We rent trolleys and tow tractors to factories, and drivers are getting scarce. We want a compact driverless tug: a battery robot that finds its own way and tows our trolley trains.

1. We would take 150 a year, as a middle-priced machine.
2. It tows 1,000 kg of unbraked trolleys on level concrete and pulls away at 0.2 m/s².
3. It travels at 1.2 m/s, whatever the train.
4. It works an 8-hour shift on one charge. One person then restores it by hand, without tools or a long wait.
5. It couples and uncouples by itself. Our towing eyes are 64 mm across with a 28 mm hole, on a flat bar of 40 x 16 mm, 277 mm above the floor. The bar must swing 60° each way and pitch 8°. Snatches reach 1,000 N.
6. It is at most 650 mm wide, 1,100 mm long and 1,250 mm high, and turns round alone in a 1.6 m aisle.
7. It weighs at most 230 kg, for our tail lifts.
8. It crosses sills of 10 mm. Floors are dusty, and mopped wet.
9. It is to meet ISO 3691-4. People can stop it by hand from all four sides, and a full train must not tip it in an emergency stop.
10. If it dies in an aisle, one person can free it from its train and push it away.
11. Hirers' staff grab whatever stands highest. A sideways push of 200 N there must do no damage.
12. Our depots change knocked body panels and worn tyres with hand tools, without realigning the navigation sensors.

We expect a maker with sheet-metal, welding, machining and assembly shops, and regular suppliers of castings, forgings, mouldings, formed plastics, extrusions, printed parts, electronics and coatings.

# The design

**What a tonne asks of a light tug**

Train and tug weigh 1,200 kg together. At a rolling resistance of 2% they need 1,200 × 9.81 × 0.02 = 235 N. Pulling away at 0.2 m/s² adds 240 N, so 475 N must reach the floor.

Grip is the tight limit. I estimate 200 kg, centred 152 mm behind the drive axle, with the rear wheels touching down 438 mm behind it. The drive tyres then carry 200 × 9.81 × (1 − 152/438) = 1,280 N at rest. The pull at 277 mm height takes some of that away, which leaves about 550 N at a friction of 0.6.

**Turning in the aisle, standing on three points**

One steered drive wheel would need all 71 N m (475 N × 0.15 m) through one reducer, plus a steering drive. Two fixed wheels that steer by their difference in speed need neither. The tug turns about the middle of their axle, and the hitch's tip, 664 mm behind it, sweeps a circle of 1.33 m.

Two castors carry the tail. Bolted straight to the frame, they would make four supports, and a sill could unload a drive wheel. They sit instead under a rocker that tilts 5° each way. With 208 mm between the swivels, that takes up 18 mm.

**Stopping without lifting the tail**

The brakes hold 2 × 2 N m × 30 / 0.15 m = 800 N. While the tug still rolls, friction in the reducers raises that to an estimated 910 N. A full train then pushes with 758 N at a height of 277 mm, and the tug's own inertia adds 152 N at 296 mm. Together they lift the tail with 255 N m, still to be tested. The weight holds it down with 200 × 9.81 × 0.152 = 298 N m.

Four steel plates give 30 kg of ballast, about 238 mm behind the axle. Without them the holding moment would fall by 71 N m, below what is needed, and the pull would drop to about 500 N. Two rollers under the nose, 15 mm off the floor, catch anything beyond that.

**A drive between wheel and centreline**

Each wheel is set for 40 N m, which gives 2 × 40 / 0.15 = 533 N. A gearless hub motor would have to make all 40 N m itself. Through a 30:1 planetary reducer the motor needs 1.3 N m plus losses, and it is rated at 2.4 N m. The peak setting of 70 N m stays under the reducer's 80 N m. At 2,770 rpm the tug runs at 1.45 m/s.

Both drives lie on the axle line, with 8 mm between their covers. Taper roller bearings of 35 x 72 mm reach into the dished wheel, so the reducer carries no wheel load. A seal with a dust lip, an O-ring and cable glands keep out mop water. Housings and wheels are turned from aluminium, the axle from C45.

**Catching an eye that is never quite in line**

The tug backs onto the eye. Flared jaws, 36 mm apart, and two wings guide it to its seat. A ground 24.8 mm pin then drops through it. The eye's hole sets that size, not strength: 1,000 N over a 45.5 mm span bends the pin to about 8 MPa, and 42CrMo4 yields at some 400 MPa even when annealed. The hole's play on the pin allows 10° of pitch, and the wings allow 70° of swing.

An actuator that drove the pin down could press on a misplaced eye with 500 N. Here the pin hangs on the rod by a slot. The rod lifts it 50 mm, but only its weight and a light spring lower it. The same slot lets a knob lift it by hand. Three sensors report eye seated, pin down and pin up. The pull runs from jaws to hitch plate, tail cheeks and bulkhead, never through the actuator.

**A frame that doesn't depend on its covers**

Laser-cut S235 plate, 6 to 16 mm thick, is welded into the base. The seats of both drives are milled in line after welding, because welding moves them. A tower of 25 x 25 x 2 mm tube carries battery, electronics and mast.

A mast on the 1.5 mm roof sheet would move with every knock. It is screwed through the roof to a 4.8 mm steel seat on the tower. A roof in one piece would come off only after the mast, whose sensors would then need aligning again. So only a strip 120 mm wide stays under the mast's foot. The roof's two sides are held by two screws each and slide out sideways, and their joints with the strip lie on the seat, but for about 6 mm at the front and 4 mm at the rear. At 200 N on its top, the 50 x 80 x 5 mm aluminium column sees 200 × 320 mm / 18,400 mm³ = 3.5 MPa, against about 65 MPa for 6063-T6 beside a weld.

**Body panels for 150 machines**

Injection moulds for shells this large would be spread over too few machines. The shells and skirts are vacuum formed from 3 mm ABS, which asks for draft, round corners and trimmed edges. Doors and roof are sheet steel. The skirt parts over the wheels, so each half slides off with the wheels on; the rear half needs the hitch off first. Small odd shapes are sintered nylon.

**Energy by the shift**

A 48 V, 50 Ah pack holds 2,400 Wh, or 8 hours at an average of 300 W. With a built-in pack the tug would stand idle while charging. This one weighs 21 kg and slides out on acetal runners behind a door with a wing knob. A latch catches it after 280 mm, with the top grip outside. Guide rails at two heights stop a reversed pack.

**Leads and stops**

The control units sit on one aluminium plate, tested before fitting, with the harness tied to two bars in front. The leads inside the front shell end in a docking plug, and those of the hitch's actuator and pin sensors in two M12 plugs. Roof camera, eye sensor and rear scanner are unplugged at the unit. Mast leads run inside the column.

Four stop buttons and two safety scanners feed a two-channel controller. It ramps the drives down, opens both contactors and drops the brakes.

**Building and repairing it**

The frame comes first, then rocker, drives, wheels and ballast, then tower, electronics and mast, with the roof's middle strip under its foot. The roof's sides, covers, hitch, battery and doors go on last, so they come off first. A worn tyre goes with its wheel: one M8 screw frees cap and disc, and five M10 screws free the wheel.

**Check against the brief**

- Volume: processes suit 150 a year. Price: not costed.
- Towing: met by calculation on dry floors, 533 N against 475 N. At a friction of 0.4 on a wet floor, grip falls to about 410 N. It still rolls the train but pulls away more slowly, so that case is missed.
- Speed: met alone, at 1.45 m/s. Missed with a full unbraked train, which I limit to 1 m/s so that it stays in line when the brakes drop.
- Shift: 8 hours at an average of 300 W, with no reserve. A full train at 1 m/s takes 235 W at the wheels alone, so towing it without pause would not last the shift; mixed routes are to be tested. Swap by hand: no tools are needed, met. That one person can safely lift 21 kg out at arm's length isn't shown; it has to be assessed by ISO 11228-1 before release.
- Coupling: swing 70° and pitch 10°, met. In a 1,000 N snatch the pin is ample; the welds behind it are to be tested, and so is automatic coupling.
- Size: 554 mm over the hub caps, about 952 mm long, 1,115 mm high, turning circle 1.33 m; all met.
- Mass: 200 kg by estimate, met.
- Sills: the clearance is met, with 15 mm under the rollers; climbing one with a full train is to be tested. Dust and mopping: to be tested. The drives are sealed, but the electronics bay is vented, and the roof's two joints, 1 mm wide, have no seal.
- Safety: there are stop buttons on all four sides, but the front one sits 272 mm above the floor, where ISO 13850 advises 600 to 1,700 mm, so the front misses. ISO 3691-4 is to be assessed. The wheels shadow the scanners along the flanks, where only low turning speed protects people. Tipping is to be tested.
- Dead unit: the knob lifts the pin, but nothing keeps it up, so one person must hold it while parting tug and trolley; to be tested. The brakes are released through a socket, by a hold-to-run pendant that is kept beside the spare packs. Its 24 V, 2 Ah battery feeds both brakes, which take 1.2 A, for over an hour. The pushing force is to be tested.
- Push of 200 N: the column is ample; the lidar's housing, which stands highest, and the tower are to be tested.
- Repairs: met for doors, tyres, the roof's left side, and for its right side once the roof rail is off. The rear skirt comes off after doors and hitch, and the rear cover once the roof rail is off too. But the hitch takes the rear safety scanner with it, and no dowels bring it back in line, so for these panels the target isn't shown to be met. The front skirt comes off only after the front shell, which carries two small cameras, whose aim must be checked afterwards, so these two miss the target. So does the roof's middle strip, which comes off only after the mast, though the mast's foot covers most of it.

**What has to change next**

The model that follows has none of these changes yet. Items 1 to 5, and the buyer's answer to item 6, hold up its release.

1. Flanks and front: a pressure-sensitive edge along each side must stop the turn on touch. Its depth follows from the stopping distance; 48 mm a side is free. The front stop button must move up to at least 600 mm.
2. Dead unit: a catch on the hood must hold the lifted pin, so that hands stay clear. The pin's head stands out only 3.6 mm over its shank, too little to trust under a welded hood. A deeper ledge has to be worked out, where the catch can't spring into the slot and lock the pin down.
3. Shift: a larger pack, sized for eight hours with a full train, losses and electronics included. One person must be shown to manage its weight safely.
4. Wet floor: a tread with a friction of 475 / (1,280 − 475 × 277 / 438) = 0.485, to be tested; it may wear faster.
5. Repairs: frame or mast must carry the front shell's two cameras. Their brackets have to be worked out, with views that no cover hides. The mast's foot must stand on the seat itself, with no strip of the roof under it, and the roof's joints need a seal. Dowels must locate the hitch with its scanner.
6. Speed, a question to the buyer: is 1 m/s enough for full trains, or may the last trolley carry a brake?

design.py (build123d, millimetres) builds the pieces and their assembly, and ends with product, the parts list, where each made piece names the folder of its shop programs. Its other words: bodies: what moves as one, the first standing still; joins: how the copies of a body hold; joints: a tree, each at 0 in the pose drawn; stops: copies that meet at the end of a range; couples: gears, screws, belts and cables; rolls: how it runs on the floor; springs: their two ends; cables: drawn only; order: each copy with the way it comes from, and how far; show: about six seconds of the product at work; along: threaded on before the wire is fixed; yearly: how many are made in a year; spec: the ratings, loads, sizes and flows of such a product; drives: what moves each axis. Part 1 of 6:

FILE: design.py
"""Cart-towing autonomous mobile robot. The nose points to -y; the origin is on the floor under the middle of the drive axle."""

import functools
import math
import re

from build123d import *


# Stock
THIN, SHEET, STRAP, PANEL, GAUGE_10 = 1.52, 1.9, 2.28, 3.04, 3.42
BAR, FLOOR, PLATE, HEAVY, SLAB = 4.76, 6.35, 9.53, 12.7, 15.88
CLEAR = {3: 3.4, 4: 4.5, 5: 5.5, 6: 6.6, 8: 9, 10: 11, 12: 13.5}  # ISO 273
PITCH = {3: 0.5, 4: 0.7, 5: 0.8, 6: 1, 8: 1.25, 10: 1.5, 12: 1.75}  # ISO 261
UP, DOWN = (Align.CENTER, Align.CENTER, Align.MIN), (Align.CENTER, Align.CENTER, Align.MAX)
SIDES = (-1, 1)  # the robot's right, its left

# Skirt: the dark tub round the wheels
WALL = 3  # formed covers
SEAM = 1  # gap between neighbouring covers
SKIRT_BOTTOM, SKIRT_NOSE_TOP, SKIRT_TOP = 61, 171, 339
SKIRT_HALF, SKIRT_NOSE, SKIRT_CORNER = 269, -281, 128
SKIRT_WAIST, WAIST_R = 300, 50  # where the sides turn in toward the tail
SKIRT_TAIL, TAIL_CORNER, TAIL_TAPER = 525, 100, 21
SKIRT_DRAFT, SKIRT_SHOULDER, SKIRT_RIM = 1, 13, 13
FENDER_Y, FENDER_R, FENDER_FOOT_R = -10, 213, 36  # the rim's arc over the wheel
ARCH_Y, ARCH_Z, ARCH_R = 8, 142, 172
BAND_Z, BAND, BAND_SLOPE = 148, 1.5, 20  # the bumper band round the nose: its upper edge, how far it stands out, and the slope of its step
SKIRT_PLATE, SKIRT_PLATE_AT = (72, 42, 1.5), (211, 297)  # the small plate behind each arch
HITCH_WINDOW, HITCH_WINDOW_Z, HITCH_WINDOW_R = (188, 170), 234, 8

# Upper body
BODY_HALF, ROOF_Z, SHOULDER_R = 232, 785, 60
SEAM_Y = 16  # between the front shell and the doors
SIDE_DRAFT, ROOF_FALL = 4, 2.5
FRONT_Y, FRONT_Z, FRONT_LEAN = -255, 272, 6  # a point of the flat front, and its lean
BROW_Z, BROW_LEAN, BROW_BLEND, BROW_R = 710, 35, 12, 40
FRONT_CORNER = ((190, 58), (380, 46), (640, 24), (690, 24), (765, 72))  # height, radius of the upright corners
FLARE, FLARE_BLEND = 62, 14  # the white skin swells out to the skirt's rim over this distance
CHIN_HALF, CHIN_R, CHIN_TOP = 236, 32, 286  # the shell's lower corners follow the rim
BACK_Y, BACK_Z, BACK_LEAN = 274, 405, 22  # a point of the doors' slanted rear edge, and its lean
BACK_DEPTH, BACK_STRIP, BACK_DRAFT, BACK_TOP_R, BACK_CORNER = 176, 22, 3, 50, 35  # rear cover, square to that edge

# Face, bezel, recess and light slot
BEZEL_Z, BEZEL_HALF, BEZEL_R = (334, 702), (186, 215), (58, 56)  # at the bottom, at the top
BEZEL_W, BEZEL_T = 22, 4.8
BOND = 0.1  # glue line
FACE_H, FACE_FLANGE, FACE_SLOPE, FACE_EDGE_R, FACE_T = 14, 2, 58, 22, 2
RECESS, RECESS_R = (276, 56), 14
SLOT, SLOT_Z, SLOT_R = (246, 22), 743, 7
POD_X, POD_Z = -94, 314
DOME_AT, ROOF_CAMERA_AT = (-135, -30), (0, -112)
STUD_HOLE, BUTTON_HOLE, SONAR_HOLE = 12.5, 22.5, 18.5
SONAR_X, RESET_X, RECESS_DEPTH, RECESS_LIP = 100, -64, 7, 9
LENS, LAMP_FLANGE, LAMP_DEPTH, LAMP_SCREW_X = (222, 15, 3), (268, 42, 3), 18, 124
LAMP_BOARD, BOARD_T, LAMP_PLUG = (260, 26), 1.6, (112, 0)
REAR_FOOT, REAR_HEM = -147, SKIRT_TOP + SEAM  # the rear cover's lower edge: along its slant at the tail, and level at the sides
SCREEN_AT, SCREEN, SCREEN_CUT, SCREEN_STUDS = (0, 160), (220, 150), (180, 124), (102, 67)
REAR_STOP_AT = (-85, 266)
SERVICE_AT, SERVICE_WINDOW, SERVICE_LAP, SERVICE_LEG = (0, 18), (250, 84), 8, 150  # the frame's panel behind the rear cover
ISOLATOR_AT, DOCKING_CAMERA_AT, PANEL_SOCKETS = (88, 12), (-70, 0), {"actuator": (-40, 12), "sensors": (40, 12), "release": (-102, 12)}
DOCKING_CAMERA_HEAD = (24, 45)  # its height and tilt from the slanted panel: it looks astern, 23 degrees down
M12_SOCKET, M12_PLUG, M12_HOLE = (20, 4, 15), (20, 55, 8.5), 16.5  # IEC 61076-2-101: flange, its height, tail; diameter, length, thread
RAIL_X, RAIL_Y, RAIL_Z, RAIL_D, RAIL_R, RAIL_KNEE_Z = -115, (86, 418), 821, 12, 18, 738
RAIL_SEAT, RAIL_HOLE = BACK_DEPTH - WALL - 4, 15  # its rear end passes through the cover to the tower

# Catalogue units
FRAMELESS_MOTOR_OD = 85  # stator's outer diameter
FRAMELESS_MOTOR_STACK = 23  # length of the lamination stack
FRAMELESS_MOTOR_LEN = 34.0  # stator's length over both end windings
FRAMELESS_MOTOR_GAP_D = 63  # stator's inner diameter
FRAMELESS_MOTOR_GAP = 0.6  # air gap between rotor and stator
FRAMELESS_MOTOR_BORE = 51  # rotor's bore
FRAMELESS_MOTOR_RIM = 2.2  # bare rim on the stack's end faces, outside the windings
FRAMELESS_MOTOR_SLOTS = 18  # stator slots
FRAMELESS_MOTOR_POLES = 20  # rotor poles
FRAMELESS_MOTOR_HALL = 3  # Hall sensors, hung from a board over the upper windings down to the rotor's magnets; 0 if none
FRAMELESS_MOTOR_BOARD = 2.5  # height that the sensor board adds at +z
SPRING_BRAKE_OD = 76  # coil body's diameter
SPRING_BRAKE_L = 32  # length from the mounting face
SPRING_BRAKE_PCD = 66  # circle of the three mounting screws
SPRING_BRAKE_HOLE = 4.3  # hole for a mounting screw
SPRING_BRAKE_SLEEVE = 7  # diameter of the spacer sleeves round the screws
SPRING_BRAKE_FLANGE = 0  # thickness of the steel flange on z = 0; 0 if the disc rubs on the machine's own face
SPRING_BRAKE_DISC = 5.5  # friction disc's thickness
SPRING_BRAKE_PLATE = 4  # armature plate's thickness
SPRING_BRAKE_GAP = 0.15  # air gap when braked
SPRING_BRAKE_BORE = 10  # hub's bore, H7
SPRING_BRAKE_KEY = 3  # keyway's width
SPRING_BRAKE_KH = 1.4  # keyway's depth in the hub
SPRING_BRAKE_HUB = 18  # hub's outer diameter
SPRING_BRAKE_HL = 14  # hub's length
SPRING_BRAKE_WIRE = 1.5  # lead's outer diameter
MAGNETIC_ENCODER_D = 20.37  # ring diameter over its magnetic rim
MAGNETIC_ENCODER_BORE = 8  # bore, H7
MAGNETIC_ENCODER_WIDE = 10  # width of the magnetic rim
MAGNETIC_ENCODER_HUB = 15  # hub diameter
MAGNETIC_ENCODER_TALL = 18  # ring height with its hub
MAGNETIC_ENCODER_SET = 3  # set screws, two at 90 degrees
MAGNETIC_ENCODER_VERNIER = 0  # poles on a second track, by which the reader knows its place in the turn; 0 if incremental
MAGNETIC_ENCODER_GAP = 0.5  # air gap as drawn
MAGNETIC_ENCODER_RL = 35  # reader length, along the rim
MAGNETIC_ENCODER_RH = 25  # reader depth, away from the ring
MAGNETIC_ENCODER_RT = 10  # reader thickness, along the shaft
MAGNETIC_ENCODER_RS = 28  # between the reader's two M3 screws
MAGNETIC_ENCODER_RX = 17  # from the reader's sensing face to its screws
MAGNETIC_ENCODER_CABLE = 4.5  # cable diameter
TAPER_ROLLER_BEARING_BORE = 35  # bore
TAPER_ROLLER_BEARING_OD = 72  # outside diameter
TAPER_ROLLER_BEARING_T = 18.25  # width in all, back to back
TAPER_ROLLER_BEARING_B = 17  # width of the inner ring
TAPER_ROLLER_BEARING_CW = 15  # width of the outer ring
TAPER_ROLLER_BEARING_RI = 1.5  # inner ring: corner radius at the back, smallest
TAPER_ROLLER_BEARING_RO = 1.5  # outer ring: corner radius at the back, smallest
TAPER_ROLLER_BEARING_ROLLER = 8.7  # roller diameter, middle
TAPER_ROLLER_BEARING_N = 17  # rollers
TAPER_ROLLER_BEARING_ANGLE = 13.856  # outer raceway from the axis
TAPER_ROLLER_BEARING_LEAN = 11.931  # roller axis from the shaft's axis
TAPER_ROLLER_BEARING_APEX = -117.359  # height where the cones meet
TAPER_ROLLER_BEARING_S = 129.395  # from there to the roller's middle
SHAFT_SEAL_D = 50  # shaft diameter
SHAFT_SEAL_OD = 72  # outer diameter, of the housing's bore
SHAFT_SEAL_W = 8  # width
SHAFT_SEAL_DUST = 1  # dust lips: 0 for type A, 1 for type AS
SWIVEL_CASTOR_PLATE_D = 125  # wheel diameter
SWIVEL_CASTOR_PLATE_W = 37  # tread width
SWIVEL_CASTOR_PLATE_H = 155  # total height, floor to plate top
SWIVEL_CASTOR_PLATE_PL = 100  # plate length
SWIVEL_CASTOR_PLATE_PW = 85  # plate width
SWIVEL_CASTOR_PLATE_PT = 3  # plate thickness
SWIVEL_CASTOR_PLATE_HX = 80  # bolt holes apart, along the plate's length
SWIVEL_CASTOR_PLATE_HY = 60  # bolt holes apart, along its width
SWIVEL_CASTOR_PLATE_HOLE = 9  # bolt hole
SWIVEL_CASTOR_PLATE_OFF = 38  # axle behind the swivel axis
SWIVEL_CASTOR_PLATE_HUB = 44  # hub length, between the fork's legs
SWIVEL_CASTOR_PLATE_AXLE = 10  # axle bolt
SWIVEL_CASTOR_PLATE_T = 3  # fork sheet thickness
SWIVEL_CASTOR_PLATE_RACE = 64  # diameter of the swivel bearing
SWIVEL_CASTOR_PLATE_RH = 11  # height of the swivel bearing
EXTERNAL_CIRCLIP_T = 1.2  # ring thickness
EXTERNAL_CIRCLIP_LUG = 4  # height of the lugs, across the ring
EXTERNAL_CIRCLIP_B = 2.6  # ring's width opposite the gap
EXTERNAL_CIRCLIP_HOLE = 2  # plier holes
EXTERNAL_CIRCLIP_WIDE = 4  # width of a lug, along the ring
EXTERNAL_CIRCLIP_GROOVE = 19  # groove diameter
EXTERNAL_CIRCLIP_GAP = 3.6  # gap between the lugs, fitted
LINEAR_ACTUATOR_RET = 155  # pin to pin, drawn in; with the stroke added when out
LINEAR_ACTUATOR_PIN = 6.4  # pin holes
LINEAR_ACTUATOR_LUG = 20  # rear eye's width and thickness
LINEAR_ACTUATOR_SLOT = 0  # slot across both eyes for a flat tab, 0 in solid eyes that go inside a fork
LINEAR_ACTUATOR_ROD = 20  # rod diameter, also the front eye's thickness
LINEAR_ACTUATOR_TUBE = 33  # tube diameter
LINEAR_ACTUATOR_MOTOR = 38  # motor diameter
LINEAR_ACTUATOR_OFF = 38  # tube's axis to motor's axis
LINEAR_ACTUATOR_CAN = 58  # motor length above the gearbox
LINEAR_ACTUATOR_GEAR = 30  # gearbox height
EMERGENCY_STOP_D = 22  # threaded body in the hole
EMERGENCY_STOP_COLLAR = 29.5  # collar diameter
EMERGENCY_STOP_COLLAR_H = 11  # collar height
EMERGENCY_STOP_HEAD = 40  # mushroom head diameter
EMERGENCY_STOP_HEAD_H = 19  # head height
EMERGENCY_STOP_RISE = 39  # head's top above the panel, without a key
EMERGENCY_STOP_TRAVEL = 5  # travel to the latch
EMERGENCY_STOP_KEY_D = 0  # lock barrel in the head, 0 for twist release
EMERGENCY_STOP_PANEL = 2  # panel thickness that it is drawn for
EMERGENCY_STOP_MAX_PANEL = 5  # thickest panel
EMERGENCY_STOP_NUT = 29  # fixing ring diameter
EMERGENCY_STOP_NUT_H = 6  # fixing ring height
EMERGENCY_STOP_DEEP = 47  # depth behind the panel's front, without solder tabs
EMERGENCY_STOP_BLOCK_W = 10  # width of one contact block
EMERGENCY_STOP_BLOCK_L = 38  # length of the contact blocks
EMERGENCY_STOP_BLOCKS = 2  # contact blocks side by side
EMERGENCY_STOP_SCREW = 5.5  # head of a terminal screw, turned from behind (0: solder tabs)
EMERGENCY_STOP_TERM_W = 0  # solder tab's width (0: screw terminals)
EMERGENCY_STOP_TERM_T = 0  # solder tab's thickness
EMERGENCY_STOP_TERM_L = 0  # solder tab's length
FAN_S = 80  # side of the square frame
FAN_T = 25  # depth of the frame
FAN_P = 71.5  # pitch of the four screw holes
FAN_HOLE = 4.3  # screw hole
FAN_FL = 4  # thickness of each of the two flanges
FAN_BORE = 76.4  # air duct's inner diameter
FAN_HUB = 35  # rotor hub's diameter
FAN_BLADES = 7  # blades
FAN_ARMS = 4  # struts that hold the motor
FAN_ARM = 3  # depth of the struts
FAN_WIRE = 1.4  # lead's outer diameter
INDEX_PLUNGER_D = 12  # body's thread
INDEX_PLUNGER_PITCH = 1.5  # thread pitch, fine
INDEX_PLUNGER_PIN = 6  # pin diameter, hardened, -0.02 to -0.05
INDEX_PLUNGER_TRAVEL = 6  # the pin stands out by, and draws back by
INDEX_PLUNGER_THREAD = 20  # thread length under the hexagon
INDEX_PLUNGER_AF = 14  # hexagon across flats
INDEX_PLUNGER_HEX = 7  # hexagon height
INDEX_PLUNGER_KNOB = 25  # knob diameter
INDEX_PLUNGER_KNOBH = 24  # knob height
SPRING_PIN_D = 6.4  # diameter as fitted: that of the rod's eye
SPRING_PIN_L = 31.75  # length
SPRING_PIN_WALL = 1.2  # wall thickness
SPRING_PIN_CHAMFER = 1.3  # length of the tapered ends
SPRING_PIN_SLOT = 0.72  # slot width, fitted
WAVE_WASHER_OD = 31.6  # outer diameter
WAVE_WASHER_ID = 26.4  # inner diameter
WAVE_WASHER_T = 0.4  # sheet thickness
WAVE_WASHER_HIGH = 1.6  # working height, as drawn
P_CLIP_NYLON_D = 7  # diameter of the cable or bundle that it holds
P_CLIP_NYLON_W = 10  # width of the band
P_CLIP_NYLON_T = 1.2  # thickness of the band
P_CLIP_NYLON_BEND = 1  # inner radius of the upper leg's bend
P_CLIP_NYLON_HOLE = 4.4  # screw hole
P_CLIP_NYLON_HX = 11.5  # from the cable's axis to the screw
P_CLIP_NYLON_END = 16.5  # from the cable's axis to the legs' end

# Base frame, welded
AXLE_Z, FRAME_X, FRAME_Z, DECK_Z = 150, 180, 64, 309
FRAME_Y, BULKHEAD_Y, NOSE_Z, NOSE_LEDGE_Y, NOSE_HALF = (-200, 290), 270, 140, -268, 125
DECK_Y, DECK_HALF, DECK_EAR_X, DECK_EAR_Y, DECK_HATCH = (-32, 345), 226, 246, (215, 275), (296, 182)
DECK_TOP, FLOOR_TOP, HATCH_Y = DECK_Z + PLATE, FRAME_Z + FLOOR, 170
GLAND_NOTCH = (26, 105)  # width, and height over the axle: a drive comes out with its glands and leads on
DRIVE_SEAT = 116.2  # milled in line after welding
# The ballast gives the tyres grip, and stands so far back that the tail stays down when both brakes drop under a full train
BALLAST, BALLAST_COUNT, BALLAST_BOLTS = (290, 210), 4, [(s * 110, 240) for s in SIDES]
BALLAST_FRONT = BULKHEAD_Y - BALLAST_COUNT * SLAB
SCANNER_AT, SCANNER_HOLE, SCANNER_EAR = (0, -218), 74, 58  # ahead of the rollers, so that they cast no shadow forward
SCANNER, SCANNER_HEAD, TONGUE = (100, 52), 29, (80, -268)  # body: width, height; the floor's tongue: half width, front edge
GUARD_WIDE, GUARD_Y, GUARD_GAP = 70, (-105, -150, -176, -258), 3  # the skid under the scanner's head: its tail, both bends and its tip
ROLLER, ROLLER_AT, ROLLER_COLLAR, TOE = (50, 20), (-165, 40), (20, 4), 14  # anti-tip rollers, 15 off the floor: they land after 5 degrees of pitch
NOSE_WEB_Y, NOSE_NOTCH = -140, (70, -165)  # the notch clears the scanner: half width, rear edge
MUDGUARD_R, MUDGUARD_X, MUDGUARD_Z = 156.5, 259, 120
RESISTOR_AT, HORN_AT, FLOOR_EAR = (-115, -98), (115, -98), 44
DECK_GROMMET_AT = (0, 395)
IMU_AT, IMU_EAR = (0, 40), 26
LEAD_X, LEAD_CLIP_Y = (-80, -145), (55, 295)  # the 48 V leads are clipped to the deck
CHEEK_X, CHEEK_Z, HITCH_PLATE_Y, HITCH_PLATE_Z = 62, 190, 487, 200
CLIP_LEG, CLIP_REACH, CLIP_WIDE, NOSE_CLIP_X = 34, 34, 44, 98  # the angles bonded into the covers
CLIP_HOLE = 24  # from the wall to the screw
SKIRT_LUG, SKIRT_LUG_X, SKIRT_LUG_Y, SKIRT_LUG_HEEL = (24, 7.5), 237, [SEAM_Y + s * 14 for s in SIDES], 3  # over the wheels: width, thickness
CLINCH = {4: (5.4, 7.9, 2), 6: (8.7, 11, 4)}  # self-clinching nuts: hole, body, height

# Castor rocker
CASTOR_X, CASTOR_Y, CASTOR_TOP, CASTOR_BOLTS = 104, 400, 155, (40, 30)
BEAM, PIVOT_BLOCK, PIVOT_D, PIVOT_BUSH, ROCK = (316, 94), 40, 20, (23, 21.5, 30, 1.5), 5  # bush: outside, length, flange
PIVOT_Z, LUG_R, LUG_TOP = CASTOR_TOP + PLATE + PIVOT_BLOCK / 2, 20, 270
END_PLAY, BUSH_GRIP = 0.6, 0.05  # beside the welded lugs; of the bronze bushes in their seats
LUG_GAP = BEAM[1] / 2 + PIVOT_BUSH[3] + END_PLAY
BUFFER_X, BUFFER = CHEEK_X + 5, (25, 19)

# Hitch
HITCH_Y, JAW_Z, JAW_GAP, PIN_D, PIN_LIFT, PIN_BUSH = 570, 259, 36, 24.8, 50, (25, 28)  # the lifted pin clears the whole gap; the lips flare to twice that
CLEVIS_Y, CLEVIS_HALF, CLEVIS_Z, CLEVIS_BOLTS = HITCH_PLATE_Y + SLAB, (72, 89), (154, 200, 314), [(s * 74, z) for s in SIDES for z in (220, 296)]
CLEVIS_WASHER = (13, 24, 2.5)
REAR_SCANNER_AT, SCANNER_SHELF_Z, SCANNER_SHELF = (0, 574), 157, (69, 632)  # half width, rear edge
GUIDE_X, GUIDE_R, GUIDE_PLAY = (7, 60), 33, 2  # two wings lead the eye to its seat under the pin, as steeply as the drawbar's swing allows
JAW_HALF, JAW_TIP_HALF, JAW_BEND_Y, JAW_LIP, JAW_FLARE, JAW_BEND_R, JAW_TIP_R = 56, 38, 618, 48, 22, 15, 20
JAW_TOP = JAW_Z + JAW_GAP + PLATE
# The pin hangs on the actuator's rod by a slot as long as the stroke: the rod lifts it, but only its weight and a spring of 9 to 38 N lower it
PIN_TIP, PIN_NECK, PIN_HEAD_D, ROD_EYE_Z, PIN_TOP, PIN_SOCKET, PIN_SLOT = JAW_Z - PLATE - 3, JAW_TOP + 4, 32, 404, 414, (20.5, 90), 7
PIN_SPRING = (1.25, 18, 9, 85)  # wire, outside, active coils, free length
PIN_KNOB, PIN_KNOB_Z, PIN_KNOB_THREAD = (20, 8, 38), 317, 10  # lifts the pin by hand: ball, shank, reach
SENSOR, SENSOR_GAP, PIN_SENSOR_Z, SENSOR_RECESS = (12, 45), (2.5, 1.5), (318, PIN_TOP + PIN_LIFT - 8), 0.5  # inductive, range 4: pin down (it sees the head, not the shank), pin up, and the eye in its seat
HOOD_HALF, HOOD_Y, HOOD_R, HOOD_TOP, HOOD_STEP, HOOD_CORNER = 23, (542, 502, 606), 19, 629, (452, 492), 25
DRAWBAR, DRAWBAR_EYE, DRAWBAR_SWING, DRAWBAR_PITCH = (260, 40), (64, 28), 70, 10
DRAWBAR_Z = JAW_Z + JAW_GAP / 2

# Tower, welded from 25 x 25 x 2 tube
TUBE, TUBE_WALL, TUBE_R = 25, 2, 3
POST_SPACER, POST_SPACER_HOLE = (6.4, 12, 25), 12.2  # each screw through a post bears on the far wall by a spacer
POST_GRIP = TUBE_WALL + POST_SPACER[2]
HINGE_LEAF, HINGE_KNUCKLE, HINGE_Z, HINGE_Y, HINGE_L, HINGE_LEAVES, HINGE_SCREWS = 1.5, 6, 428, 135, 230, (25, 18), (-95, 0, 95)
HINGE_X = BODY_HALF - SHEET - HINGE_LEAF
POST_OUT = HINGE_X - SHEET - BAR
POST_X, POST_Y, POST_TOP, POST_SETBACK = POST_OUT - TUBE / 2, (SEAM_Y - 3 - TUBE, SEAM_Y - 3), 725, 3
FOOT_X, FOOT_Y, FOOT_BOLTS, FOOT_TOP = (152, DECK_HALF), (-22, DECK_Y[1]), [(165, y) for y in (-5, 215, 325)], DECK_TOP + FLOOR
SHELL_CLIP_Z, PLATE_BOLT_Z, COVER_CLIP_V, REAR_POST_TOP = (490, 692), (365, 612), (115, 275), 345
SILL_RAIL_Z, LOCK_RAIL_Z = (396, HINGE_Z), (680, 705)
SEAT_HALF, SEAT_Y, SEAT_R = 145, (22, 116), 6
RAIL_ARM_X, RAIL_LUG, RAIL_LUG_AT = -88, (58, 42), (-14, 6)  # the arm that carries the roof rail's rear end; its lug, and the lug's middle from the screw

# Doors, sills and roof
DOOR_Z, DOOR_R, DOOR_SWING, SEAL_T, SEAL_LAP = (HINGE_Z + 4, 692), 3, 161, 2.4, 4  # the door's upper edge squeezes the foam by a third
SIDE_STOP_AT, SIDE_STOP_NOTCH, STOP_PLATE = (68, 657), 46, (60, 52)  # the buttons stand on the tower, in a notch of each door
LOCK_AT, LOCK_HOLE = (128, 657), (19.2, 16.2)  # behind the stop button
LOCK_BARREL, LOCK_COLLAR, LOCK_KNOB, LOCK_CAM = (19, 16, 16), (26, 3), (44, 17), (35, 16, 2)  # thread, flats, length; width and height of each; reach, width, thickness
CAM_LEAD = (8, 1.2)  # the ramp on the cam's tip
VENT, VENT_Y, VENT_Z, VENT_PITCH, VENT_ROWS = (18, 7), (44, 72), 452, 16, 6
SILL_KNEE_Z, SILL_FOOT_X = SKIRT_TOP + FLARE, SKIRT_HALF - SKIRT_RIM - 2.5

# Battery bay
BATTERY_X, BATTERY_Y, BATTERY_W, BATTERY_H = (-185, 195), 101, 158, 170
TRAY_HALF, TRAY_PLAY, RUNNER, RUNNER_X, RUNNER_Y, RUNNER_SCREW_X, RUNNER_RAMP = 226, 4, (400, 24, 6), 24, 50, 165, (20, 4)
GUIDE_RAIL, GUIDE_RAIL_X, GUIDE_RAIL_NOSE, GUIDE_RAIL_SCREWS = (336, 16, 12), -2, (20, 8), (-150, -20, 95, 135)  # they begin 60 inside the mouth
GUIDE_RAIL_Z, GUIDE_RAIL_PILOT = (463, 481), (3.2, 13)  # front and rear: a pack that is the wrong way round stops at their noses
GROOVE_PLAY, GROOVE_MOUTH = (1, 1, 2.5), (20, 4)  # beside, under and over each rail; the flare
CATCH_TRAVEL, CATCH = 280, (16, 24)  # the latch drops in again here, with the pack's top grip outside: the notch's flat and its ramp
RUNNER_SEAT, TRAY_FLOOR = (9, 3), HINGE_Z + SHEET
BATTERY_Z = TRAY_FLOOR + RUNNER[2]
SOCKET_Z, SOCKET, SOCKET_EAR, SOCKET_NOSE, END_WALL_TOP = 520, (60, 30), 42, 21, 550
END_WALL_GAP, END_WALL_RELIEF = 0.2, 4  # beside the tray's walls; its lower corners clear their bends
POLE_X, POLE_D, POLE_REACH, POLE_LUG_Z = 20, 8, 14, 9  # the two power contacts
LATCH_X, LATCH_Z, LATCH_BOSS, LATCH_NUT, LATCH_HOLE, LATCH_DEPTH = 170, 449, 24, 6, 7.5, 8

# Wheel drives
TYRE_D, TYRE_Z, TYRE_SHOULDER, RIM_D, RIM_BORE = 300, (195, 265), 16, 220, 196
WEB_Z, WHEEL_PILOT, WHEEL_PCD, WHEEL_SEAT_Z, WHEEL_SEAT_D = (246, 260), 60, 100, 252, 18  # five M10 on 100
DISC_T, DISC_Z, DISC_FLAT, DISC_DISH, CAP_D, CAP_BOSS, CAP_Z = 1.52, 264, 70, 3, 58, 36, (268, 277)
CAP_WASHER = (8.4, 13, 0.8)  # ribbed lock washer
CAP_SEAT_Z = CAP_Z[1] - 8 - CAP_WASHER[2]
AXLE_FLANGE, SEAL_LAND, JOURNAL, STUB, STUB_KEY = (120, 234), 50, 35, (25, 148), (8, 7, 20, 159)  # key: DIN 6885 width, height, length; its middle
DRIVE_D, HUB_FLANGE, HUB_PCD, HUB_NOSE, HUB_BORE, HUB_SHOULDER = 116, (156, 10), 136, (90, 232), 72, (198, 204)
NUT_D, NUT_H = 52, 8  # M35 x 1.5
GRIP, CUP_GRIP, RING_GRIP = 0.015, 0.05, 0.01  # m5 under the hub bearings' inner rings; P7 round the cups and M7 round the motor's front bearing, in aluminium
REDUCER_Z, REDUCER_PCD, REDUCER_PILOT, RATIO = (124, 168), 98, 60, 30
MOTOR_END, MOTOR_WALL_Z, STATOR_Z, TIE_PCD = 66, 115, 108, 96
SHIELD_Z, SPIGOT, O_RING_SEAT, REAR_BEARING_Z, SHIELD_BOSS = 62, 4, 2.1, 67, 42  # round the boss, a ring 9.5 deep takes the motor's leads
MOTOR_BEARING, BEARING_SEAT = (15, 32, 9), 15.005  # 6002 C3 on k5
COVER_BORE, COVER_Z, PILLAR = 111, (4, 7), (7, 12, 10)  # 15.8 beside the encoder's sleeve for its lead to bend in; pillars: flats, stud, tapped depth
POWER_GLAND, COVER_GLANDS, GLAND_FLAT = (79, 55), (45, 21.5), 57.2  # z of each; heights of their flats over the axis
POWER_SPOT, COVER_SPOT, SNAP_HOLE = 23.5, 19, 12.5  # spot faces under the glands
SHAFT_END, PINION_D, PINION_KEY, BRAKE_KEY = 139, 14, (5, 5, 12, 132), (3, 3, 10, 55)
MOTOR_RPM, WHEEL_RATED, WHEEL_PEAK = 2770, 40, 70  # N m at the wheel, as the servo drives are set

# Sensor mast, welded from aluminium
COLUMN, COLUMN_WALL, COLUMN_R, COLUMN_Y, HEAD_Z = (50, 80), 5, 6, 78, 1038
MAST_FOOT, MAST_DUCT = (112, 112), (36, 50)
MAST_BOLTS = [(s * 41, y) for s in SIDES for y in (42, 98)]  # four M8
SHELF_Z, SHELF_HALF, SHELF_Y, SHELF_R = 850, 105, (-50, 192, 228), 32
HEAD_R, HEAD_TAIL, LIDAR_Y, LIDAR, LIDAR_SCREW_X = 64, (56, 256), 55, (103, 64), 40
STAY_Y, STAY_D = 200, 25
BEACON_Y, BEACON, BEACON_SCREW_X = -6, (84, 41), 26
STEREO, STEREO_Z, STEREO_SCREWS = (44, 112, 14), 964, 46
RADIO_X, RADIO_Y, RADIO_Z, RADIO_LEG, RADIO_SCREW_Y = (-54, -29), (132, 246), (996, 1028), (206, 252), (140, 228)
PLUG_HOLE, BEACON_HOLE, DUCT_BORE, LEAD_BORE, DUCT_Z, RADIO_LEAD_AT = 20, 10.5, 11, 7, 828, (84, 1012)  # an RJ45 or USB-A plug passes, and the slit grommet follows

# Electronics plate, seen from the front: x and height of each unit
GEAR_PLATE_HALF, GEAR_PLATE_Z, EAR_T = 224, (335, 722), 3
SERVO_AT, SERVO, SERVO_EAR = [(s * 138, 420) for s in SIDES], (96, 126, 38), 70
CONTACTOR_AT, CONTACTOR_EAR = [(s * 38, 385) for s in SIDES], 28
FUSE_AT, FUSE_EAR, RELAY_AT, RELAY, RELAY_EAR = (0, 444), 48, (0, 477), (72, 24, 28), 44
DOCK_AT, DOCK, DOCK_EAR, DOCK_NOSE = (85, 747), (76, 22, 26), 46, (68, 14, 10)  # the front shell plugs itself in as it slides on
TIE_BAR, TIE_BAR_Z, TIE_BAR_X, TIE_BAR_LIFT, TIE_SLOT = (352, 14), (505, 616), 168, 80, (12, 5, 30)  # the harness is tied to these; slots: length, width, pitch
RAIL_AT, DIN_RAIL, DIN_SCREW_X = (-56, 560), (320, 35, 7.5), 125  # EN 60715
DIN_UNITS = {  # x, width, height, depth
    "Safety controller": (-169, 90, 90, 105), "Ethernet switch": (-103, 38, 80, 70), "24 V converter": (-60, 40, 90, 100), "12 V converter": (-20, 32, 90, 100), "Terminal blocks": (25, 50, 64, 46), "Drive fuses": (77, 50, 80, 62),
}
TERMINAL_PITCH, SOCKET_PITCH, SOCKET_DEPTH, SERVO_STRIP = 9, (28, 22), 26, (80, 12, 10)
FAN_AT, FAN_SLOT, FAN_SLOTS = (150, 560), 6, 8
COMPUTER_AT, COMPUTER, COMPUTER_EAR = (-88, 672), (164, 84, 56), 89
BOARD_AT, BOARD, BOARD_HOLES, STANDOFF = (122, 668), (140, 80), (65, 35), (4.2, 10)
PLUG_PITCH, PLUG_ROW = 20, 31
PLUG_NAMES = ("computer", "beacon", "lamp", "hitch", "hitch supply", "supply", "drives", "right sonar", "left sonar", "horn", "hitch sensors", "fan")
BOARD_PLUGS = {name: ((k % 6 - 2.5) * PLUG_PITCH, PLUG_ROW * (1 if k < 6 else -1)) for k, name in enumerate(PLUG_NAMES)}
GROMMET_AT, GROMMET = [(30, 640), (30, 685)], (30, 24)


def tan(degrees):
    return math.tan(math.radians(degrees))


def sin(degrees):
    return math.sin(math.radians(degrees))


def cos(degrees):
    return math.cos(math.radians(degrees))


def circle_of(diameter, count, start=0):
    return [(diameter / 2 * cos(start + 360 * k / count), diameter / 2 * sin(start + 360 * k / count)) for k in range(count)]


def four(x, y, centre=(0, 0)):
    return [(centre[0] + i * x, centre[1] + j * y) for i in SIDES for j in SIDES]


def mirrored(half):
    """A whole outline from its +x half."""
    return [*half, *[(-x, y) for x, y in half[::-1] if x]]


def holes(points, diameter):
    with Locations(*points):
        Circle(diameter / 2, mode=Mode.SUBTRACT)


def drilled(places, diameter, depth):
    with Locations(*places):
        Cylinder(diameter / 2, depth, align=DOWN, mode=Mode.SUBTRACT)


def tapped(places, size, depth):
    """Blind threads, drilled three pitches deeper."""
    drilled(places, size, depth)
    drilled(places, round(size - PITCH[size], 1), depth + 3 * PITCH[size])


def block(x, y, z, mode=Mode.ADD):
    """A box between the limits x, y and z."""
    with Locations((sum(x) / 2, sum(y) / 2, sum(z) / 2)):
        Box(*(abs(b - a) for a, b in (x, y, z)), mode=mode)


def facing(point, way):
    return Plane(point, z_dir=way).location


def along(x):
    """For a plate drawn in the side view, from x toward +x."""
    return Plane.YZ.offset(x).location


def across(y):
    """For a plate drawn in the front view, from y toward the nose."""
    return Plane.XZ.offset(-y).location


def contour(profile):
    """Radius and height of each corner of a turned profile, which is given as (diameter, z) or (diameter, z, chamfer)."""
    corners, points = [Vector(p[0] / 2, p[1]) for p in profile], []
    for k, (corner, given) in enumerate(zip(corners, profile)):
        neighbours = (corners[k - 1], corners[(k + 1) % len(corners)])
        points += [corner + (n - corner).normalized() * given[2] for n in neighbours] if len(given) > 2 else [corner]
    return [(p.X, p.Y) for p in points]


def turned(profile):
    with BuildPart() as part:
        with BuildSketch(Plane.XZ):
            Polygon(*contour(profile), align=None)
        revolve(axis=Axis.Z)
    return part.part


def folded(line, thickness, radius):
    """The section of a bent sheet about its centre line, with that inside radius."""
    line = [Vector(p) for p in line]
    ways = [(b - a).normalized() for a, b in zip(line, line[1:])]
    pairs = list(zip([ways[0], *ways], [*ways, ways[-1]]))
    mitres = [Vector(-(a + b).Y, (a + b).X) * thickness / 2 / (1 + a.dot(b)) for a, b in pairs]
    with BuildSketch() as section:
        Polygon(*[p - m for p, m in zip(line, mitres)], *[p + m for p, m in zip(line, mitres)][::-1], align=None)
        for p, m, (a, b) in list(zip(line, mitres, pairs))[1:-1]:
            inward = m * math.copysign(1, a.cross(b).Z)
            fillet(section.vertices().sort_by_distance(p + inward)[0], radius)
            fillet(section.vertices().sort_by_distance(p - inward)[0], radius + thickness)
    return section.sketch


def hexagon(flats, z, height, mode=Mode.ADD):
    with BuildSketch(Plane.XY.offset(z)) as sketch:
        RegularPolygon(flats / 2, 6, major_radius=False)
    extrude(sketch.sketch, amount=height, dir=(0, 0, 1), mode=mode)


def front_plane(z):
    """On the flat front at height z: x across, y up the front, z out of it."""
    return Plane((0, FRONT_Y + (z - FRONT_Z) * tan(FRONT_LEAN), z), x_dir=(1, 0, 0), z_dir=(0, -cos(FRONT_LEAN), sin(FRONT_LEAN)))


def brow_y(z):
    return front_plane(BROW_Z).origin.Y + (z - BROW_Z) * tan(BROW_LEAN)


def back_y(z):
    return BACK_Y - (z - BACK_Z) * tan(BACK_LEAN)


def roof_plane(x, y):
    return Plane((x, y, ROOF_Z + (y - SEAM_Y) * tan(ROOF_FALL)), x_dir=(1, 0, 0), z_dir=(0, -sin(ROOF_FALL), cos(ROOF_FALL)))


FACE = front_plane(sum(BEZEL_Z) / 2)
BROW = Plane((0, brow_y(SLOT_Z), SLOT_Z), x_dir=(1, 0, 0), z_dir=(0, -cos(BROW_LEAN), sin(BROW_LEAN)))
BACK = Plane((0, BACK_Y, BACK_Z), x_dir=(-1, 0, 0), z_dir=(0, cos(BACK_LEAN), sin(BACK_LEAN)))  # y runs up the slant
RIM_HALF, RIM_NOSE, RIM_CORNER = SKIRT_HALF - SKIRT_RIM - SEAM, SKIRT_NOSE + SKIRT_RIM + SEAM, SKIRT_CORNER - SKIRT_RIM - SEAM
FENDER_Z = SKIRT_TOP - FENDER_R
FENDER_FOOT_Y = FENDER_Y - math.sqrt((FENDER_R + FENDER_FOOT_R) ** 2 - (SKIRT_NOSE_TOP + FENDER_FOOT_R - FENDER_Z) ** 2)


def ramp(u, blend):
    """A blended crease: 0 below -blend, u above +blend."""
    return max(u, 0) if abs(u) >= blend else (u + blend) ** 2 / (4 * blend)


def eased(rows, z):
    """A size that runs smoothly through rows of (height, size)."""
    size = rows[0][1]
    for (z0, a), (z1, b) in zip(rows, rows[1:]):
        t = min(max((z - z0) / (z1 - z0), 0), 1)
        size += (b - a) * t * t * (3 - 2 * t)
    return size


def rounded_over(z, radius, lean):
    """How far a wall that leans in by lean has drawn back at height z, as it rounds over into the roof."""
    start = ROOF_Z - radius * (1 - sin(lean))
    if z <= start:
        return 0
    rise = min(z - ROOF_Z + radius, radius)
    return radius * cos(lean) - math.sqrt(radius**2 - rise**2) - (z - start) * tan(lean)


def half_section(corners, radii, counts):
    """Points along a plan outline with round corners; counts gives the steps on each straight and each arc."""
    corners, points = [Vector(c) for c in corners], [Vector(corners[0])]
    for k, corner in enumerate(corners[1:]):
        way = (corner - corners[k]).normalized()
        turn = way.get_signed_angle(corners[k + 2] - corner, Vector(0, 0, 1)) if k < len(radii) else 0
        start, end = points[-1], corner - way * (radii[k] * tan(abs(turn) / 2) if turn else 0)
        for i in range(1, counts[2 * k] + 1):
            t = i / counts[2 * k]
            points.append(start + (end - start) * (0.4 * t + 0.6 * t * t * (3 - 2 * t)))
        if turn:
            centre = end + way.rotate(Axis.Z, math.copysign(90, turn)) * radii[k]
            points += [centre + (end - centre).rotate(Axis.Z, turn * i / counts[2 * k + 1]) for i in range(1, counts[2 * k + 1] + 1)]
    return points


def section_heights(lowest):
    shoulder = ROOF_Z - SHOULDER_R
    steps = round((shoulder - lowest) / 11)
    return [lowest + (shoulder - lowest) * k / steps for k in range(steps)] + [shoulder + SHOULDER_R * sin(a) for a in range(0, 91, 9)]


def lofted(halves, up, inset):
    """A smooth solid through half sections, mirrored about x = 0 and drawn in by inset all over."""
    rows = [[Vector(-p.X, p.Y, p.Z) for p in half[:0:-1]] + half for half in halves]
    wires, last = [], len(rows[0]) - 1
    for i, row in enumerate(rows):
        below, above, points = rows[max(i - 1, 0)], rows[min(i + 1, len(rows) - 1)], []
        for j, point in enumerate(row):
            rising = up if i == 0 else above[j] - below[j]
            out = up if i == len(rows) - 1 else (row[min(j + 1, last)] - row[max(j - 1, 0)]).cross(rising).normalized()
            points.append(point - out * inset)
        wires.append(Wire([Edge.make_spline(points, parameters=list(range(last + 1))), Edge.make_line(points[-1], points[0])]))
    return Solid.make_loft(wires)


def above_rim(y, z):
    """Distance from the skirt's rim in the side view."""
    arc = math.hypot(min(y - FENDER_Y, 0), max(z - FENDER_Z, 0)) - FENDER_R
    level = z - SKIRT_NOSE_TOP
    return level - ramp(level - arc, 2 * FLARE_BLEND)


@functools.cache
def front_sections():
    """The front shell's skin: flat front, brow and roof, with fenders and chin that swell out to the skirt."""
    halves = []
    for level in section_heights(SKIRT_NOSE_TOP - 30):
        front = FRONT_Y
        for _ in range(4):  # the sections fall toward the nose with the roof
            z = level + (front - SEAM_Y) * tan(ROOF_FALL)
            front = front_plane(z).origin.Y + ramp(z - BROW_Z, BROW_BLEND) * (tan(BROW_LEAN) - tan(FRONT_LEAN)) + rounded_over(level, BROW_R, BROW_LEAN)
        half = BODY_HALF - rounded_over(level, SHOULDER_R, 0)
        side = [(half + (y - SEAM_Y) * tan(SIDE_DRAFT), y) for y in (front, SEAM_Y + 25)]
        row = []
        for p in half_section([(0, front), *side], [eased(FRONT_CORNER, level)], (9, 6, 19)):
            centre = Vector(min(p.X, RIM_HALF - RIM_CORNER), max(p.Y, RIM_NOSE + RIM_CORNER))
            rim = centre + (p - centre).normalized() * RIM_CORNER if level < BROW_Z else p
            gap = above_rim(rim.Y, level + (rim.Y - SEAM_Y) * tan(ROOF_FALL))
            p += (rim - p) * (ramp(FLARE - gap, FLARE_BLEND) - ramp(-gap - 24, FLARE_BLEND)) / FLARE
            row.append(Vector(p.X, p.Y, level + (p.Y - SEAM_Y) * tan(ROOF_FALL)))
        halves.append(row)
    return halves


@functools.cache
def front_body(inset):
    return lofted(front_sections(), roof_plane(0, 0).z_dir, inset)


@functools.cache
def rear_body(inset):
    """The rear cover's skin in the coordinates of BACK, swelling out to the skirt's rim."""
    halves = []
    for z in section_heights(SKIRT_TOP - 110):
        swell = (ramp(SKIRT_TOP + FLARE - z, FLARE_BLEND) - ramp(SKIRT_TOP - z, FLARE_BLEND)) / FLARE
        edge, shoulder = back_y(z), rounded_over(z, SHOULDER_R, 0)
        upper = Vector(BODY_HALF - shoulder - BACK_STRIP * tan(BACK_DRAFT), edge + BACK_STRIP, edge + BACK_DEPTH / cos(BACK_LEAN) - rounded_over(z, BACK_TOP_R, BACK_LEAN))
        lower = Vector(RIM_HALF - SEAM, SKIRT_WAIST - 4, SKIRT_TAIL - SKIRT_RIM - 2 * SEAM)
        half, waist, tail = upper + (lower - upper) * swell
        strip = max(waist - edge, 0) + 45
        corners = [(0, tail), (half - (tail - waist) * tan(TAIL_TAPER), tail), (half, waist), (half + strip * tan(BACK_DRAFT), waist - strip)]
        halves.append([BACK.to_local_coords(Vector(-p.X, p.Y, z)) for p in half_section(corners, (BACK_CORNER + (TAIL_CORNER - SKIRT_RIM - 2 * SEAM - BACK_CORNER) * swell, WAIST_R), (7, 5, 9, 3, 5))])
    return lofted(halves, Vector(0, cos(BACK_LEAN), sin(BACK_LEAN)), inset)


def skirt_plan(inset):
    tail_half = SKIRT_HALF - (SKIRT_TAIL - SKIRT_WAIST) * tan(TAIL_TAPER)
    side = [(SKIRT_HALF, SKIRT_NOSE), (SKIRT_HALF, SKIRT_WAIST), (tail_half, SKIRT_TAIL)]
    with BuildSketch() as plan:
        Polygon(*mirrored(side), align=None)
        for y, radius in ((SKIRT_NOSE, SKIRT_CORNER), (SKIRT_WAIST, WAIST_R), (SKIRT_TAIL, TAIL_CORNER)):
            fillet([v for v in plan.vertices() if abs(v.Y - y) < 0.01], radius)
        if inset:
            offset(amount=-inset)
    return plan.sketch


@functools.cache
def skirt_body(inset, below=0):
    """The skirt as a closed tub: low at the nose, rising over the wheels."""
    nose, top = SKIRT_NOSE_TOP - inset, SKIRT_TOP - inset
    foot, crown = Vector(FENDER_FOOT_Y, SKIRT_NOSE_TOP + FENDER_FOOT_R), Vector(FENDER_Y, FENDER_Z)
    turn = crown + (foot - crown).normalized() * (FENDER_R - inset)
    with BuildPart() as tub:
        plan = Plane.XY.offset(SKIRT_BOTTOM - below) * skirt_plan(inset - below * tan(SKIRT_DRAFT))
        extrude(plan, amount=SKIRT_TOP, dir=(0, 0, 1), taper=SKIRT_DRAFT)
        with BuildSketch(Plane.YZ):
            with BuildLine():
                Polyline((FENDER_Y, top), (2 * SKIRT_TAIL, top), (2 * SKIRT_TAIL, 0), (2 * SKIRT_NOSE, 0), (2 * SKIRT_NOSE, nose), (FENDER_FOOT_Y, nose))
                TangentArc((FENDER_FOOT_Y, nose), turn, tangent=(1, 0))
                TangentArc((FENDER_Y, top), turn, tangent=(-1, 0))
            make_face()
        extrude(amount=2 * SKIRT_HALF, both=True, mode=Mode.INTERSECT)
        roof = [f for f in tub.faces() if f.normal_at().Z > 0.1]
        fillet([e for f in roof for e in f.edges() if sum(e in g.edges() for g in roof) == 1], SKIRT_SHOULDER - inset)
        add(bumper_band(inset, below))
    return tub.part


def bumper_band(inset, below):
    """It runs round the nose, and ends inside the arches."""
    with BuildPart() as band:
        plan = Plane.XY.offset(SKIRT_BOTTOM - below) * skirt_plan(inset - BAND - below * tan(SKIRT_DRAFT))
        extrude(plan, amount=BAND_Z - inset * tan(BAND_SLOPE / 2) - SKIRT_BOTTOM + below, dir=(0, 0, 1), taper=SKIRT_DRAFT)
        extrude(band.faces().sort_by(Axis.Z)[-1], amount=2 * BAND / tan(BAND_SLOPE), taper=BAND_SLOPE)
        split(bisect_by=Plane((0, ARCH_Y - ARCH_R / 2, BAND_Z), z_dir=(0, -cos(20), -sin(20))))
    return band.part


def arch_outline():
    with BuildSketch() as arch:
        with BuildLine():
            CenterArc((ARCH_Y, ARCH_Z), ARCH_R, 0, 180)
            Polyline(*[(ARCH_Y + s * ARCH_R, z) for s, z in ((-1, ARCH_Z), (-1, SKIRT_BOTTOM - 12), (1, SKIRT_BOTTOM - 12), (1, ARCH_Z))])
        make_face()
    return arch.sketch


def hitch_window():
    with BuildSketch() as window:
        with Locations((0, HITCH_WINDOW_Z)):
            RectangleRounded(*HITCH_WINDOW, HITCH_WINDOW_R)
    return window.sketch


@functools.cache
def skirt_shell():
    with BuildPart() as skirt:
        add(skirt_body(0))
        add(skirt_body(WALL, 10), mode=Mode.SUBTRACT)
        extrude(skirt_plan(SKIRT_RIM), amount=ROOF_Z, dir=(0, 0, 1), mode=Mode.SUBTRACT)
        extrude(Plane.YZ * arch_outline(), amount=SKIRT_HALF + 2 * BAND, both=True, mode=Mode.SUBTRACT)
        extrude(Plane.XZ.offset(-SKIRT_TAIL) * hitch_window(), amount=12, mode=Mode.SUBTRACT)
    return skirt.part


def skirt_half(way):
    """The halves part over the wheels, so that each slides off by itself"""
    with BuildPart() as half:
        add(skirt_shell())
        split(bisect_by=Plane((0, SEAM_Y + way * SEAM / 2, 0), z_dir=(0, way, 0)))
    return half.part


def make_front_skirt():
    return skirt_half(-1)


def make_rear_skirt():
    return skirt_half(1)


@functools.cache
def make_skirt_plate():
    with BuildPart() as plate:
        with BuildSketch():
            RectangleRounded(*SKIRT_PLATE[:2], 6)
        extrude(amount=SKIRT_PLATE[2])
    return plate.part


def bezel_outline(inset):
    """The black face seen from the front: wider at the top."""
    (low, high), (narrow, wide) = BEZEL_Z, BEZEL_HALF
    with BuildSketch() as outline:
        Polygon(*mirrored([(narrow, low), (wide, high)]), align=None)
        fillet(outline.vertices().group_by(Axis.Y)[0], BEZEL_R[0])
        fillet(outline.vertices().group_by(Axis.Y)[-1], BEZEL_R[1])
        if inset:
            offset(amount=-inset)
    return outline.sketch


def front_windows():
    with BuildSketch() as windows:
        add(bezel_outline(2 * BEZEL_W))
        with Locations((0, FRONT_Z)):
            RectangleRounded(*RECESS, RECESS_R)
        with Locations((0, SLOT_Z)):
            RectangleRounded(*SLOT, SLOT_R)
    return windows.sketch


def front_trim():
    """The front shell's outline seen from the front."""
    with BuildSketch() as trim:
        Polygon(*mirrored([(CHIN_HALF, SKIRT_NOSE_TOP + SEAM), (RIM_HALF, CHIN_TOP), (RIM_HALF, ROOF_Z + SEAM)]), align=None)
        fillet(trim.vertices().group_by(Axis.Y)[0], CHIN_R)
    return trim.sketch


def front_holes():
    """Drilled for the studs of the camera pod and the dome, and the roof camera."""
    pod = front_plane(POD_Z)
    return [pod.shift_origin(pod.origin + (POD_X, 0, 0)), roof_plane(*DOME_AT), roof_plane(*ROOF_CAMERA_AT)]


def make_front_shell():
    with BuildPart() as shell:
        extrude(Plane.XZ.offset(SEAM / 2 - SEAM_Y) * front_trim(), amount=SEAM_Y - SKIRT_NOSE, dir=(0, -1, 0))
        add(front_body(0), mode=Mode.INTERSECT)
        add(front_body(WALL), mode=Mode.SUBTRACT)
        extrude(Plane.XZ.offset(150) * front_windows(), amount=-SKIRT_NOSE, dir=(0, -1, 0), mode=Mode.SUBTRACT)
        with Locations(*front_holes()):
            Cylinder(STUD_HOLE / 2, 4 * WALL, mode=Mode.SUBTRACT)
    return shell.part


def face_outline(inset):
    """The same outline in the coordinates of FACE."""
    return Pos(0, -sum(BEZEL_Z) / 2) * bezel_outline(inset)


def make_bezel():
    with BuildPart() as bezel:
        extrude(face_outline(0) - face_outline(BEZEL_W), amount=BEZEL_R[0], both=True)
        add(FACE.to_local_coords(front_body(-BOND - BEZEL_T)), mode=Mode.INTERSECT)
        add(FACE.to_local_coords(front_body(-BOND)), mode=Mode.SUBTRACT)
    return bezel.part


def face_body(inset, below=0):
    """The glossy cushion of the face, standing on z = 0."""
    with BuildPart() as cushion:
        base = face_outline(BEZEL_W + FACE_FLANGE + inset / cos(FACE_SLOPE) - below * tan(FACE_SLOPE))
        extrude(Plane.XY.offset(-below) * base, amount=FACE_H - inset + below, dir=(0, 0, 1), taper=FACE_SLOPE)
        fillet(cushion.edges().group_by(Axis.Z)[-1], FACE_EDGE_R - inset)
    return cushion.part


def make_face_panel():
    with BuildPart() as face:
        add(face_body(0))
        add(face_body(FACE_T, 2), mode=Mode.SUBTRACT)
    return face.part


RAIL_KNEE = BACK.to_local_coords(Vector(RAIL_X, RAIL_Y[1], RAIL_KNEE_Z))
REAR_HOLES = [((RAIL_KNEE.X, RAIL_KNEE.Y), RAIL_HOLE), (REAR_STOP_AT, BUTTON_HOLE), *[(p, CLEAR[4]) for p in four(*SCREEN_STUDS, SCREEN_AT)]]


def rear_windows():
    with BuildSketch() as windows:
        for at, size in ((SCREEN_AT, SCREEN_CUT), (SERVICE_AT, SERVICE_WINDOW)):
            with Locations(at):
                RectangleRounded(*size, 5)
    return windows.sketch


def make_rear_cover():
    with BuildPart() as cover:
        block((-SKIRT_HALF, SKIRT_HALF), (REAR_FOOT, ROOF_Z), (SEAM / 2, 2 * BACK_DEPTH))
        split(bisect_by=Plane(BACK.to_local_coords(Vector(0, BACK_Y, REAR_HEM)), z_dir=(0, cos(BACK_LEAN), sin(BACK_LEAN))))
        add(rear_body(0), mode=Mode.INTERSECT)
        add(rear_body(WALL), mode=Mode.SUBTRACT)
        extrude(Plane.XY.offset(BACK_DEPTH) * rear_windows(), amount=2 * WALL, both=True, mode=Mode.SUBTRACT)
        for at, diameter in REAR_HOLES:  # operator's panel
            drilled([(*at, BACK_DEPTH + WALL)], diameter, 3 * WALL)
    return cover.part

def make_recess_insert():
    """The dark tray behind the front's lower window; z = 0 is the shell's outer face."""
    seat, floor = -WALL - BOND, -RECESS_DEPTH
    with BuildPart() as insert:
        with BuildSketch(Plane.XY.offset(seat)):
            RectangleRounded(RECESS[0] + 2 * RECESS_LIP, RECESS[1] + 2 * RECESS_LIP, RECESS_R + RECESS_LIP)
        extrude(amount=-WALL)
        with BuildSketch(Plane.XY.offset(seat)):
            RectangleRounded(RECESS[0] + WALL, RECESS[1] + WALL, RECESS_R + WALL / 2)
        extrude(amount=floor - WALL - seat)
        with BuildSketch(Plane.XY.offset(seat)):
            RectangleRounded(RECESS[0] - WALL, RECESS[1] - WALL, RECESS_R - WALL / 2)
        extrude(amount=floor - seat, taper=20, mode=Mode.SUBTRACT)
        for xs, diameter in (((0,), BUTTON_HOLE), ((-SONAR_X, SONAR_X), SONAR_HOLE), ((RESET_X,), STUD_HOLE)):
            drilled([(x, 0, 0) for x in xs], diameter, 2 * RECESS_DEPTH)
        drilled([(POD_X, (POD_Z - FRONT_Z) / cos(FRONT_LEAN), 0)], 21, 2 * RECESS_DEPTH)  # clears the camera pod's nut
    return insert.part


def make_lamp_housing():
    """Its nose fills the light slot; z = 0 is the brow's outer face."""
    seat, forward = -WALL - BOND, Vector(0, -sin(BROW_LEAN), cos(BROW_LEAN))
    with BuildPart() as housing:
        with BuildSketch(Plane(forward * -20, x_dir=(1, 0, 0), z_dir=forward)):
            RectangleRounded(SLOT[0] - SEAM, SLOT[1] - SEAM, SLOT_R - SEAM / 2)
        extrude(amount=40)
        block((-SLOT[0], SLOT[0]), (-SLOT[1], SLOT[1]), (seat, 0), Mode.INTERSECT)
        with BuildSketch(Plane.XY.offset(seat)):
            RectangleRounded(*LAMP_FLANGE[:2], SLOT_R)
        extrude(amount=-LAMP_FLANGE[2])
        with BuildSketch(Plane.XY.offset(seat)):
            RectangleRounded(*LAMP_BOARD, 3)
        extrude(amount=-LAMP_DEPTH - seat)
        with BuildSketch():
            SlotOverall(LENS[0] + 3 * BOND, LENS[1] + 3 * BOND)
        extrude(amount=-LENS[2], mode=Mode.SUBTRACT)
        with BuildSketch():
            SlotOverall(LENS[0] - 4, LENS[1] - 4)
        extrude(amount=-LAMP_DEPTH, mode=Mode.SUBTRACT)
        with BuildSketch(Plane.XY.offset(-LAMP_DEPTH)):  # room for the LEDs and their resistors
            RectangleRounded(2 * LAMP_SCREW_X - 10, LAMP_BOARD[1] - 4, 2)
        extrude(amount=LAMP_DEPTH / 2, mode=Mode.SUBTRACT)
        drilled([facing((s * LAMP_SCREW_X, 0, -LAMP_DEPTH), (0, 0, -1)) for s in SIDES], 2.3, 10)
    return housing.part


def make_lamp_lens():
    with BuildPart() as lens:
        with BuildSketch():
            SlotOverall(*LENS[:2])
        extrude(amount=LENS[2])
    return lens.part


def make_lamp_board():
    with BuildPart() as board:
        with BuildSketch():
            Rectangle(*LAMP_BOARD)
            holes([(s * LAMP_SCREW_X, 0) for s in SIDES], 3.2)
        extrude(amount=BOARD_T)
    return board.part


RAIL_PATH = [Vector(RAIL_X, RAIL_Y[0], ROOF_Z), Vector(RAIL_X, RAIL_Y[0], RAIL_Z), Vector(RAIL_X, RAIL_Y[1], RAIL_Z), Vector(RAIL_X, RAIL_Y[1], RAIL_KNEE_Z), BACK.from_local_coords((RAIL_KNEE.X, RAIL_KNEE.Y, RAIL_SEAT))]
RAIL_ENDS, RAIL_THREAD = [(RAIL_PATH[0], Vector(0, 0, -1)), (RAIL_PATH[-1], -BACK.z_dir)], 13


def make_roof_rail():
    with BuildPart() as rail:
        with BuildLine() as path:
            FilletPolyline(*RAIL_PATH, radius=RAIL_R)
        with BuildSketch(Plane(RAIL_PATH[0])):
            Circle(RAIL_D / 2)
        sweep(path=path.line)
        tapped([facing(*end) for end in RAIL_ENDS], 6, RAIL_THREAD)
    return rail.part
